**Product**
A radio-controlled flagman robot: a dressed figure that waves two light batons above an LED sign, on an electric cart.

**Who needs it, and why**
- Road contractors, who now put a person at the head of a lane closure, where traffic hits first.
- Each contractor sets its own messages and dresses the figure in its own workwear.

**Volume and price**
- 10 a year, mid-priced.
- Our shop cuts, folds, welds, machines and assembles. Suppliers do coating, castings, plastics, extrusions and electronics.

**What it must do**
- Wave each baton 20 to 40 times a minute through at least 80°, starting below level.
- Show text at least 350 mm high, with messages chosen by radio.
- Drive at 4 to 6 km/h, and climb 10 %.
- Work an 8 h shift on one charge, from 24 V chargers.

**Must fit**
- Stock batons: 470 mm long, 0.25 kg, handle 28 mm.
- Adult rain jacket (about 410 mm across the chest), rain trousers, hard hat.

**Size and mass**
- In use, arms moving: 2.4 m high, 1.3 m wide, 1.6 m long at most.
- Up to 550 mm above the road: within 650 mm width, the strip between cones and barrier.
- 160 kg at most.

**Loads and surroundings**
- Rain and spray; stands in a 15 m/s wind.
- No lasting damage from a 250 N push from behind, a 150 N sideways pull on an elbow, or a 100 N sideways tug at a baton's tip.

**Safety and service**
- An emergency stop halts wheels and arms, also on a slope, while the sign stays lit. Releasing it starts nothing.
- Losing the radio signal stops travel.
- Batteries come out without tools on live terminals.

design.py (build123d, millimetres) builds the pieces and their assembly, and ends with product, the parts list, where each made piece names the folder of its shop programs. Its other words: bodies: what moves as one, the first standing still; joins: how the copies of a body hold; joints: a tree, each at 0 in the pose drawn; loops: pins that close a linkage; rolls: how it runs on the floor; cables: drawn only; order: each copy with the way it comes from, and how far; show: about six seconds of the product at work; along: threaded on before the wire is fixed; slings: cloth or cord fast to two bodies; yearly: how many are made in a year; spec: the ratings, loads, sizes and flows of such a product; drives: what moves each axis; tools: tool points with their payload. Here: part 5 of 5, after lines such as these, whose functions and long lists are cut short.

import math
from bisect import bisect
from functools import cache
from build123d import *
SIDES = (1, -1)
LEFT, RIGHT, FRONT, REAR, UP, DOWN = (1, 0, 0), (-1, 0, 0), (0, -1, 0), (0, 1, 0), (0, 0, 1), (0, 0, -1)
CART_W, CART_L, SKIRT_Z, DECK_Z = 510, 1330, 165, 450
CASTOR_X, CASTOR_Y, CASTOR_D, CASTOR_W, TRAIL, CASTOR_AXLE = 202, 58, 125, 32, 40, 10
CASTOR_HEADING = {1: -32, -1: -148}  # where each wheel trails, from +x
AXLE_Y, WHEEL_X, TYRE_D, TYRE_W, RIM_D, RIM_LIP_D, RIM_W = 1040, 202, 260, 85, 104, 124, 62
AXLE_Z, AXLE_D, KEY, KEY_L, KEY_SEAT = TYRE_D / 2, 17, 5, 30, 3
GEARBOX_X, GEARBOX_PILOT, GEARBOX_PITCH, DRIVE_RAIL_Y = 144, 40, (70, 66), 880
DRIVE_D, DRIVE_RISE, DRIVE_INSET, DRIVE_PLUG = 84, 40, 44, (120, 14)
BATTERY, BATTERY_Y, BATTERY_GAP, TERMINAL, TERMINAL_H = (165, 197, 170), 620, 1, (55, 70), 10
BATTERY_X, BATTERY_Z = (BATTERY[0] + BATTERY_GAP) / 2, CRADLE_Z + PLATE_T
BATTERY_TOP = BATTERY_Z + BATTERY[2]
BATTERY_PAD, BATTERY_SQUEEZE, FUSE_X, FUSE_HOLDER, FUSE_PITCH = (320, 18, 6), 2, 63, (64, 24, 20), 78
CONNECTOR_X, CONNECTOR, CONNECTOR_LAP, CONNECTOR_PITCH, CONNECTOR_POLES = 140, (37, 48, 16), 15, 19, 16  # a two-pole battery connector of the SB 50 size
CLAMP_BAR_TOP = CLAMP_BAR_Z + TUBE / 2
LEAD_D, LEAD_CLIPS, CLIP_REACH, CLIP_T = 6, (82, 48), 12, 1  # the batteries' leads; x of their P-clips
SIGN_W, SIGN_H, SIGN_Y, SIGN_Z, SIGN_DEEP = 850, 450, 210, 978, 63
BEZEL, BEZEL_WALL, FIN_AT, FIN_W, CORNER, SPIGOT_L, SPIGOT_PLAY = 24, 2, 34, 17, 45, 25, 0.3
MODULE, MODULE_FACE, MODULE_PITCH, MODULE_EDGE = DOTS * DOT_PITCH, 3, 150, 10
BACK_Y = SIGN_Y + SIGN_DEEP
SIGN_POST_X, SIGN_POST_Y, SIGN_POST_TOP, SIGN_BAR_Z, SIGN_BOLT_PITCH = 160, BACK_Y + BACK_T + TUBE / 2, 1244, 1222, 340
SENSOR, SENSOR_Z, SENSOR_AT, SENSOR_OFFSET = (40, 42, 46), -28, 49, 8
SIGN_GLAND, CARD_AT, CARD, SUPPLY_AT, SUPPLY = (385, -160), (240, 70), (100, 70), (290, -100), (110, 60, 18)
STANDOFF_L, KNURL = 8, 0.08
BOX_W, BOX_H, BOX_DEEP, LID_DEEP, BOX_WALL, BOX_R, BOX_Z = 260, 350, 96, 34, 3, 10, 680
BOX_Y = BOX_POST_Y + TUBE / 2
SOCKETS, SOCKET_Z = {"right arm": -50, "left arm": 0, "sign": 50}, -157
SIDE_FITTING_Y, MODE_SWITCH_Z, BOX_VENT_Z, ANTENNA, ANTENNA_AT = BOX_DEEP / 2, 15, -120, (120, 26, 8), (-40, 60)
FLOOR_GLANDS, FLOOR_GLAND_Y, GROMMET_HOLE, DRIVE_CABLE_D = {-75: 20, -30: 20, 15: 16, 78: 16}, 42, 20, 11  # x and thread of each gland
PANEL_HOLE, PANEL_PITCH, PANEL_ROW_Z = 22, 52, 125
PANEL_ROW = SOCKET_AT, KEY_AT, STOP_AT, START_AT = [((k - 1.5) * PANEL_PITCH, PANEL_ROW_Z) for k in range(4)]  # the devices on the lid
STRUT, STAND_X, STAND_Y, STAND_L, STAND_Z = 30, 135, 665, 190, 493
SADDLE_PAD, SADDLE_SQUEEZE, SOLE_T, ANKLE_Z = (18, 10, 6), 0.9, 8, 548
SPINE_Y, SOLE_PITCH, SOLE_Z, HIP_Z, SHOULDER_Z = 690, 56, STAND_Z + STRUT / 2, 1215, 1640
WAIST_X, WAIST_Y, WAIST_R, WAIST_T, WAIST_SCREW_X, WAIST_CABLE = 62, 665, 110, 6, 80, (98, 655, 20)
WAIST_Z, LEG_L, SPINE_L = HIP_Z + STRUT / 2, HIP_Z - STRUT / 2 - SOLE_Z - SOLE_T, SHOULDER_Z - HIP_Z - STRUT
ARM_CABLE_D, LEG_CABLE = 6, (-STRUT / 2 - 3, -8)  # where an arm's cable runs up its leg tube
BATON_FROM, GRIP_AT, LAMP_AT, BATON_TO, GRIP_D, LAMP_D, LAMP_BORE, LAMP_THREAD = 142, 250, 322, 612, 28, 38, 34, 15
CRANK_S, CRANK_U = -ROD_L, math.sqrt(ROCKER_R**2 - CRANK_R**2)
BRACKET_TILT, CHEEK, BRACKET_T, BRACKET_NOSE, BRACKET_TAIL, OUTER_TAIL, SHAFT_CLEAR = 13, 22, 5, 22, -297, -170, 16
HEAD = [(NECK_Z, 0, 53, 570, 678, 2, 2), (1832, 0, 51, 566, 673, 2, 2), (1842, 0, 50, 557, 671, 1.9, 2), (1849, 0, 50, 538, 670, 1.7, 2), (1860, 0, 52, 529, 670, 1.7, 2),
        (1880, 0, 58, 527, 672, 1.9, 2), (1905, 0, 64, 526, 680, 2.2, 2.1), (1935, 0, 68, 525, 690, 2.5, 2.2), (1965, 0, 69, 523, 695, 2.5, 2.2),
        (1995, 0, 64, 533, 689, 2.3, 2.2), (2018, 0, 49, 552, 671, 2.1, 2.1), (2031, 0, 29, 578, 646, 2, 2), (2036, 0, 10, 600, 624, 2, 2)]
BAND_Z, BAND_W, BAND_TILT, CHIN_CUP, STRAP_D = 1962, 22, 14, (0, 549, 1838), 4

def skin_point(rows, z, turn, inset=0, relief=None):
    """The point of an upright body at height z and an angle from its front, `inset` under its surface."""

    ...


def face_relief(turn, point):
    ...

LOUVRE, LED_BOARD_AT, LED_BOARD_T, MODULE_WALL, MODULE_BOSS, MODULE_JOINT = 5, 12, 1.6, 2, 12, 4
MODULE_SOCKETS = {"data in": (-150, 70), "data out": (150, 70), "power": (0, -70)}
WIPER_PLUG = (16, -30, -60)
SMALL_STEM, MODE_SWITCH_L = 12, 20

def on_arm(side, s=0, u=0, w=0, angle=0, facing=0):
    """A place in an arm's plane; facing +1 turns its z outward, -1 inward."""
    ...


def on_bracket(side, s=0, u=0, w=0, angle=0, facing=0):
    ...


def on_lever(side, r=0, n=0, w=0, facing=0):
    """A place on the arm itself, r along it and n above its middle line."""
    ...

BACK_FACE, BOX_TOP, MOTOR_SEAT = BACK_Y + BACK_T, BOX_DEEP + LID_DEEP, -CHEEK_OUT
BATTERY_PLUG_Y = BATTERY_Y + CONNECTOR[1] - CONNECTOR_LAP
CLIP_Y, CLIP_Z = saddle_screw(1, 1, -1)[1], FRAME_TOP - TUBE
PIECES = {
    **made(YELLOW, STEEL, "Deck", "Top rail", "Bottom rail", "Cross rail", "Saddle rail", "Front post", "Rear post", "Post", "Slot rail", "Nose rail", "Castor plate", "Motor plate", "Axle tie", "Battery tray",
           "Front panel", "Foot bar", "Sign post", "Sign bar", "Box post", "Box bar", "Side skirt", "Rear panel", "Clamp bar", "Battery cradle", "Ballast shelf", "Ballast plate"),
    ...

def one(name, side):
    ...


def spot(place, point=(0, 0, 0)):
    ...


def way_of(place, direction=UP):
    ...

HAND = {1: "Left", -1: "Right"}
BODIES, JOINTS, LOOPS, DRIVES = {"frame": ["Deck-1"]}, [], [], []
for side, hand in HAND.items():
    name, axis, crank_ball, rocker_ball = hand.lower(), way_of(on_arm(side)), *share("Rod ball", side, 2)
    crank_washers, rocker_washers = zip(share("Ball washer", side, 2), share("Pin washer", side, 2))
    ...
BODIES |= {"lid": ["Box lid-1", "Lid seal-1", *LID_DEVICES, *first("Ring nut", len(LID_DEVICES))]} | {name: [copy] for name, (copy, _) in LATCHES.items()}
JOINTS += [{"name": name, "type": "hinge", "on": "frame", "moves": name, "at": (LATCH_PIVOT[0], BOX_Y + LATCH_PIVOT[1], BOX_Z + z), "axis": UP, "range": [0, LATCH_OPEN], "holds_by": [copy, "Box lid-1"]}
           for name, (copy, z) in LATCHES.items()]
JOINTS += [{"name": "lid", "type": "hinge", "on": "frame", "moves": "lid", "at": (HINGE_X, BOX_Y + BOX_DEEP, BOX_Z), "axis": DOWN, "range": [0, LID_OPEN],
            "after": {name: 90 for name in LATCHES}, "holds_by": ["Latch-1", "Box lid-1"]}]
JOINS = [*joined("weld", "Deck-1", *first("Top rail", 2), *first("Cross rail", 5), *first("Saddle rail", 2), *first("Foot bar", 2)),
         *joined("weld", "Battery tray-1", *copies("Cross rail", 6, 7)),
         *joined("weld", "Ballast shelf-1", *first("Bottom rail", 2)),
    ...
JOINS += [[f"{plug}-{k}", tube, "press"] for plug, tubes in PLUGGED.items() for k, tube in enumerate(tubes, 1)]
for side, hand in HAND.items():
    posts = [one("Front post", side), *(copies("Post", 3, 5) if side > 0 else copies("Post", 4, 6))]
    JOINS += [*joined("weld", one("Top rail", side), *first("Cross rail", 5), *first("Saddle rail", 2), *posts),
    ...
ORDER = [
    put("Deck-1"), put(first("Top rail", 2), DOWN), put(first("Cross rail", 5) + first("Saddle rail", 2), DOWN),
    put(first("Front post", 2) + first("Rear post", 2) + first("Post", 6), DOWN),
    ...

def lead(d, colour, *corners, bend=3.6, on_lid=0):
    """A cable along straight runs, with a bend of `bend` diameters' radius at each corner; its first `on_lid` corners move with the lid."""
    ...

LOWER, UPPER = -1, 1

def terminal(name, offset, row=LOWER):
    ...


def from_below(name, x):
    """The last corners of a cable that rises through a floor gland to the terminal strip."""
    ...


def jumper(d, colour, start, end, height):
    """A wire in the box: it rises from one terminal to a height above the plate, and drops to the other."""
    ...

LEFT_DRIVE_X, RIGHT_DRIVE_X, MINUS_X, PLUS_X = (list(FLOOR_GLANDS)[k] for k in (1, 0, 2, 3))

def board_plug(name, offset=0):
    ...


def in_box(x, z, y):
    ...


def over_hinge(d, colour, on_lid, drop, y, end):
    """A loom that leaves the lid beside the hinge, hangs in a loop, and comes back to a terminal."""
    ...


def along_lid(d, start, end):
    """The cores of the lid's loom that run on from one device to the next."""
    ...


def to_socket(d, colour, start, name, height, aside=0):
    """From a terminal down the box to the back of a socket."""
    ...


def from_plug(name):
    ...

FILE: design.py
def battery_post(side, end):
    return Vector(side * (BATTERY_X + TERMINAL[0]), BATTERY_Y + end * TERMINAL[1], BATTERY_TOP + TERMINAL_H + LEAD_D / 2)


def fuse_post(end, out=0):
    return Vector(FUSE_X + 15 * end, BATTERY_Y - FUSE_HOLDER[1] / 2 - out, CLAMP_BAR_TOP + FUSE_HOLDER[2] / 2)


def pole(end, sign, out=0):
    """Where a lead leaves the battery connector: end -1 is the pack's half, +1 the cart's."""
    return Vector(CONNECTOR_X - sign * CONNECTOR_POLES / 2, (BATTERY_PLUG_Y if end > 0 else BATTERY_Y) + end * (CONNECTOR[1] / 2 + out), CLAMP_BAR_TOP + CONNECTOR[2] / 2)


def through_clip(x):
    return [(x, CLIP_Y + reach, CLIP_Z - LEAD_D / 2 - 2) for reach in (-60, 30)]


def arm_cable(side):
    x, y, _ = WAIST_CABLE
    name, low = f"{HAND[side].lower()} arm", DECK_Z + 4
    plug = (CRANK_S + WIPER_PLUG[0], CRANK_U + WIPER_PLUG[1], MOTOR_SEAT + WIPER_PLUG[2] + 1)
    return lead(ARM_CABLE_D, "black", *from_plug(name), (SOCKETS[name], BOX_Y - 155, low), (side * x, STAND_Y + STAND_L / 2 + 30, low), (side * x, y, low),
                (side * x, y, SOLE_Z - 14), *[(side * (STAND_X + LEG_CABLE[0]), SPINE_Y + LEG_CABLE[1], z) for z in (ANKLE_Z - 12, HIP_Z - 130)], (side * x, y, HIP_Z - 40), (side * x, y, WAIST_Z + 60),
                spot(on_arm(side, plug[0], plug[1] - 90, plug[2])), spot(on_arm(side, *plug)))


def module_plug(side, name):
    x, z = MODULE_SOCKETS[name]
    return Vector(side * MODULE / 2 - x, SIGN_Y + LED_BOARD_AT + LED_BOARD_T + 9, SIGN_Z + z)


def in_sign(x, z, y):
    return Vector(x, y, SIGN_Z + z)


def to_module(start, plug, d=3):
    """Along the gap behind the modules, and into a plug."""
    return lead(d, "grey", start, (plug.X, start.Y, plug.Z), plug)


def on_head(side, *marks):
    """Points just off the skin, from heights and angles."""
    return [skin_point(HEAD, z, side * math.radians(angle), -STRAP_D - 1, face_relief) for z, angle in marks]


def strap(*points):
    ways = [(points[min(k + 1, len(points) - 1)] - points[max(k - 1, 0)]).normalized() for k in range(len(points))]
    return {"d": STRAP_D, "finish": "dark grey plastic", "through": [["frame", tuple(p), tuple(way)] for p, way in zip(points, ways)]}


STRAP_FORK = (1858, 52)
CHEEK_STRAP, NAPE_STRAP = [(BAND_Z + 2, 58), (1925, 58), (1885, 60), STRAP_FORK], [(BAND_Z - 16, 125), (1900, 102), (1876, 72), STRAP_FORK]
LOOM_Y, MODE_CONTACTS = BOX_TOP - 24, in_box(BOX_W / 2 - MODE_SWITCH_L + 3, MODE_SWITCH_Z, SIDE_FITTING_Y)
GAP_Y, SUPPLY_LONG = BACK_FACE - STANDOFF_L - 12, SUPPLY[0] / 2 - 11
SIGN_SAG = [(SOCKETS["sign"], BOX_Y - 140, DECK_Z + 10), (SOCKETS["sign"], BOX_Y - 230, DECK_Z + 10), (20, STAND_Y + 20, DECK_Z + 4), (20, STAND_Y - 45, SOLE_Z + 8), (40, STAND_Y - 110, SOLE_Z + 8),
            (120, 390, 528), (250, 325, 580), (350, 312, 645), (412, 320, 735), (SIGN_GLAND[0], 340, SIGN_Z + SIGN_GLAND[1])]

# Electrics
# 24 V: two 12 V 50 Ah batteries in series (link), an 80 A fuse and the pack's connector; plus and minus in 10 mm2 through the deck to the 63 A breaker and the controller's minus bolt.
#   All motors draw 35 A at their rated loads, and 89 A for the seconds that all four could stall.
# 24 V control, 1.6 A: breaker -> 5 A fuse -> battery guard -> key switch, which feeds the sign and the contactor's coil. After 60 s under 23 V the guard cuts both, and with the coil
#   all else, whether the board is alive or not; its own 2 mA remain. It closes again on the charger, or when the breaker is cycled for the drive to the lorry.
# Coil, 0.3 A: key switch -> stop button (normally closed) -> start button (normally open), bridged by the contactor's auxiliary contact -> coil -> minus.
#   The stop button cuts wheels and arms. The controller's enable is fed from the coil's plus, so the brakes close at once, also while the rolling motors keep the switched rail alive.
#   The holding contact opens with the contactor, so releasing the stop button, turning the key or the guard's return starts nothing: only the start button does.
# 24 V switched: breaker -> 100 A contactor -> drive controller in 10 mm2, and -> relay board in 6 mm2.
# Wheel motors, 13 A rated and 35 A peak each, and their 0.5 A brakes: the controller's two channels, limited to 35 A and cut back to 13 A after 10 s, and its fused brake outputs;
#   one cable each, 2 x 4 + 2 x 0.5 mm2.
# Arm motors, 3.5 A rated and 8.5 A at the start or stalled: a 10 A fuse, a 16 A relay with a free-wheel diode, a 12 A board plug and a 13 A socket each; one cable of 3 x 1 mm2 each
#   carries plus, minus and the home contact. A shunt reads each motor, and the board drops its relay after 0.2 s over 3.5 A.
# 5 V, 1 A: the board's switching regulator, behind a fuse, a diode and a reservoir of its own, for its microcontroller and the receiver. The receiver takes the antenna's lead;
#   its channels go to the board (both arms, message) and the controller (travel).
# Mode switch: its first pole sets the board to radio, to wave unattended, or to stop. Its second passes the coil's plus to the controller's enable input at radio only; at the other two, or with a
#   wire broken, the controller ignores the receiver and leaves the brakes closed. Its key leaves with the operator.
# 24 V, 3 A fuse, behind guard and key switch, so that it stays lit in an emergency stop: the sign, in 4 x 0.75 mm2, whose second pair is the board's RS-485 line to the message card; new texts are loaded through its plug.
#   Its converter gives 5 V, 10 A for both modules and the card, which reads the light sensor.
# A shift of 8 h: arms 43 W (1 N m a crank, averaged over a turn), sign 31 W, controls 10 W and 20 minutes of travel at 100 W are 29 Ah, of the 36 Ah that the pack gives to 80 %.
#   The board reads the pack's voltage: from 23.6 V it has the sign flash a battery mark. The guard opens at about 80 %, after some 10 h, and leaves 9 Ah.
# Charging socket: to the fuse block (10 A) and its minus bus; its third pin inhibits the controller. The batons and the transmitter have their own cells.
# Two looms cross the lid's hinge: the switches' (feed, sign, hold and coil) and the socket's (plus, minus and inhibit).
CABLES = [
    lead(LEAD_D, "black", battery_post(1, 1), battery_post(-1, 1)),
    lead(LEAD_D, "red", post_ := battery_post(1, -1), post_ + Vector(-25, 0, 0), fuse_post(-1, 58), fuse_post(-1)),
    lead(LEAD_D, "red", fuse_post(1), fuse_post(1, 38), pole(-1, 1, 26), pole(-1, 1)),
    lead(LEAD_D, "black", post_ := battery_post(-1, -1), post_ + Vector(30, 0, 0), pole(-1, -1, 66) + Vector(-170, 0, 0), pole(-1, -1, 66), pole(-1, -1)),
    lead(LEAD_D, "red", pole(1, 1), pole(1, 1, 35), *through_clip(LEAD_CLIPS[0]), *from_below("Breaker", PLUS_X)),
    lead(LEAD_D, "black", pole(1, -1), pole(1, -1, 45), pole(1, -1, 120) + Vector(-60, 0, -20), *through_clip(LEAD_CLIPS[1]), *from_below("Drive controller", MINUS_X)),
    *[lead(DRIVE_CABLE_D, "black", plug := Vector(side * (GEARBOX_X - DRIVE_INSET), AXLE_Y + DRIVE_PLUG[0], AXLE_Z + DRIVE_RISE + DRIVE_D / 2 + DRIVE_PLUG[1]), plug + Vector(0, 0, 60),
           *from_below("Drive controller", x)) for side, x in zip(SIDES, (LEFT_DRIVE_X, RIGHT_DRIVE_X))],
    jumper(LEAD_D, "red", terminal("Breaker", 8), terminal("Contactor", 16), 72),
    jumper(LEAD_D, "red", terminal("Contactor", -16), terminal("Drive controller", 44), 72),
    jumper(5, "red", terminal("Breaker", -8), terminal("Fuse block", 11), 60),
    jumper(5, "black", terminal("Drive controller", 20), terminal("Fuse block", -17), 56),
    jumper(5, "red", terminal("Contactor", -9), board_plug("supply", 3.6), 70),
    jumper(5, "black", terminal("Fuse block", -11), board_plug("supply", -3.6), 62),
    jumper(3, "grey", terminal("Receiver", -12), board_plug("radio"), 40),
    lead(3, "black", stem := in_box(ANTENNA_AT[0], BOX_H / 2 - SMALL_STEM, ANTENNA_AT[1]), stem + Vector(0, 0, -20), (end := terminal("Receiver", -3)) + Vector(0, 34, 0), end),
    # Mode switch: first pole to the board, second pole from the contactor's coil to the controller's enable input
    lead(3, "grey", MODE_CONTACTS + Vector(0, 5, 0), (MODE_CONTACTS.X, MODE_CONTACTS.Y + 14, MODE_CONTACTS.Z), (MODE_CONTACTS.X - 14, MODE_CONTACTS.Y + 38, MODE_CONTACTS.Z + 40),
         ((end := board_plug("mode")).X, MODE_CONTACTS.Y + 38, end.Z), end),
    lead(2, "blue", coil := terminal("Contactor", 8.5, UPPER) + Vector(0, 0, 4), coil + Vector(0, 9, 0), coil + Vector(12, 9, 27),
         MODE_CONTACTS + Vector(0, 0, 37), MODE_CONTACTS + Vector(0, 0, 5)),
    lead(3, "yellow", MODE_CONTACTS + Vector(0, 0, -5), MODE_CONTACTS + Vector(0, 0, -45), MODE_CONTACTS + Vector(-65, 0, -45), MODE_CONTACTS + Vector(-70, 16, -65),
         (end := terminal("Drive controller", 54)) + Vector(0, 12, 0), end),
    jumper(3, "grey", terminal("Receiver", -19), terminal("Drive controller", -55), 74),
    # Battery guard: from the 5 A fuse, on to the key switch's feed, and its minus
    jumper(2, "red", terminal("Fuse block", -4, UPPER), terminal("Battery guard", 0), 57),
    jumper(2, "orange", terminal("Battery guard", -7), terminal("Fuse block", -9, UPPER), 54),
    jumper(2, "black", terminal("Battery guard", -14), terminal("Fuse block", -14, UPPER), 51),
    # Contactor: from between stop and start buttons to the auxiliary contact, from there and from the start button to the coil, and the coil's minus
    jumper(2, "yellow", terminal("Fuse block", 24, UPPER), terminal("Contactor", -16, UPPER), 56),
    jumper(2, "blue", terminal("Contactor", -9, UPPER), terminal("Contactor", 7, UPPER), 56),
    jumper(2, "blue", terminal("Fuse block", 18, UPPER), terminal("Contactor", 10, UPPER), 61),
    jumper(2, "black", terminal("Contactor", 16, UPPER), terminal("Fuse block", 12, UPPER), 65),
    jumper(2, "white", terminal("Fuse block", -22), terminal("Drive controller", 12), 72),
    along_lid(4.5, KEY_AT, STOP_AT), along_lid(4.5, STOP_AT, START_AT),
    over_hinge(5, "grey", [in_box(x, PANEL_ROW_Z, LOOM_Y) for x in (START_AT[0] + 9, 118)], -80, 69, terminal("Fuse block", 24)),
    over_hinge(4.5, "black", [in_box(x, z, BOX_TOP - 20) for x, z in ((SOCKET_AT[0], SOCKET_AT[1] - 9), (SOCKET_AT[0], 85), (110, 85))], -90, 77, terminal("Fuse block", 18)),
    *[to_socket(ARM_CABLE_D, "black", board_plug(name), name, 45) for name in ("left arm", "right arm")],
    to_socket(4, "black", terminal("Fuse block", 0), "sign", 82, 2), to_socket(3, "grey", board_plug("sign"), "sign", 77, -2.5),
    arm_cable(1), arm_cable(-1),
    lead(ARM_CABLE_D, "black", *from_plug("sign"), *SIGN_SAG, in_sign(*SIGN_GLAND, GAP_Y - 9),
         in_sign(SUPPLY_AT[0] + SUPPLY_LONG + 24, SUPPLY_AT[1] - 18, GAP_Y), in_sign(SUPPLY_AT[0] + SUPPLY_LONG, SUPPLY_AT[1] - 18, GAP_Y)),
    lead(2, "white", *[in_sign(SUPPLY_AT[0] + SUPPLY_LONG + out, SUPPLY_AT[1] - 12, GAP_Y - 3) for out in (0, 16)], in_sign(SUPPLY_AT[0] + SUPPLY_LONG + 16, CARD_AT[1] + 55, GAP_Y - 3),
         *[in_sign(CARD_AT[0] - 10, CARD_AT[1] + z, GAP_Y + 7) for z in (55, 32)]),
    *[to_module(in_sign(SUPPLY_AT[0] - SUPPLY_LONG, SUPPLY_AT[1] + 18 * side, GAP_Y), module_plug(side, "power")) for side in SIDES],
    lead(3, "red", in_sign(CARD_AT[0] + 20, SUPPLY_AT[1] + SUPPLY[1] / 2, GAP_Y + 3), in_sign(CARD_AT[0] + 20, CARD_AT[1] - 50, GAP_Y + 3), in_sign(CARD_AT[0] + 31, CARD_AT[1] - 13, GAP_Y + 4)),
    to_module(in_sign(CARD_AT[0] + 36, CARD_AT[1], GAP_Y + 4), module_plug(1, "data in"), 2),
    lead(2, "grey", module_plug(1, "data out"), module_plug(1, "data out") + Vector(0, 16, 0), module_plug(-1, "data in") + Vector(0, 16, 0), module_plug(-1, "data in")),
    lead(3, "black", in_sign(SIGN_W / 2 - BEZEL - 9, SENSOR_Z, SIGN_Y + SENSOR_AT), in_sign(SIGN_W / 2 - 70, SENSOR_Z, SIGN_Y + SENSOR_AT),
         in_sign(CARD_AT[0] + 60, CARD_AT[1] + 27, GAP_Y + 7), in_sign(CARD_AT[0], CARD_AT[1] + 27, GAP_Y + 7)),
    strap(*on_head(1, *CHEEK_STRAP), *[Vector(CHIN_CUP) + Vector(x, 0, 0) for x in (20, 14, -14, -20)], *on_head(-1, *CHEEK_STRAP[::-1])),
    *[strap(*on_head(side, *NAPE_STRAP)) for side in SIDES],
]

TRAILING = {f"{HAND[side].lower()} swivel": (90 - CASTOR_HEADING[side] + 180) % 360 - 180 for side in SIDES}


def travelled(distance):
    return {"roll": distance} | {f"{hand.lower()} castor wheel": round(-math.degrees(distance / (CASTOR_D / 2))) for hand in HAND.values()}


product = {
    "name": "Radio-controlled flagman robot on an electric cart",
    "yearly": 10,
    "pieces": PIECES,
    "bodies": BODIES,
    "joins": JOINS,
    "joints": JOINTS,
    "loops": LOOPS,
    "drives": DRIVES,
    "tools": [{"on": one("Baton lamp", side), "at": spot(on_lever(side, BATON_TO)), "payload_kg": 0.25} for side in SIDES],  # the baton's weight, taken once more at its tip
    "rolls": {"along": FRONT, "wheels": [[f"{HAND[side].lower()} wheel", one("Tyre", side)] for side in SIDES]},
    "slings": [[f"{hand} sleeve-1", "frame", f"{hand.lower()} arm"] for hand in HAND.values()],
    "cables": CABLES,
    "order": ORDER,
    "show": [{"light": True, "move": TRAILING | travelled(150), "seconds": 0.8},
             {"move": travelled(1000) | {"left crank": 360, "right crank": 360}, "seconds": 2, "steady": True},
             {"move": {"left crank": 1080, "right crank": 1080}, "seconds": 4, "steady": True}],
    "spec": {"grams": 155000, "volts": 24, "run_hours": 8,
             "work": [{"drive": f"{hand.lower()} crank", "by": "motor", "out": f"{hand.lower()} arm", "travel": 90, "newtons": 3000, "rated": 9000} for hand in HAND.values()],
             "loads": [{"on": "Sign back-1", "newtons": 65, "way": REAR, "at": (0, BACK_Y, SIGN_Z)},  # a wind of 15 m/s
                       {"on": "Sign bar-1", "newtons": 250, "way": FRONT, "at": (0, SIGN_POST_Y, SIGN_BAR_Z)},  # pushing the cart by hand
                       {"on": "Spine-1", "newtons": 250, "way": FRONT, "at": (0, SPINE_Y, 1500)},
                       {"on": "Outer cheek-1", "newtons": 150, "way": way_of(on_arm(1, facing=1)), "at": spot(on_bracket(1, -35, -20, CHEEK))},  # a pull on the elbow
                       {"on": "Baton lamp-2", "newtons": 100, "way": way_of(on_arm(-1, facing=1)), "at": spot(on_lever(-1, BATON_TO))}]},  # a tug at a baton's tip, or a brush with a post
}
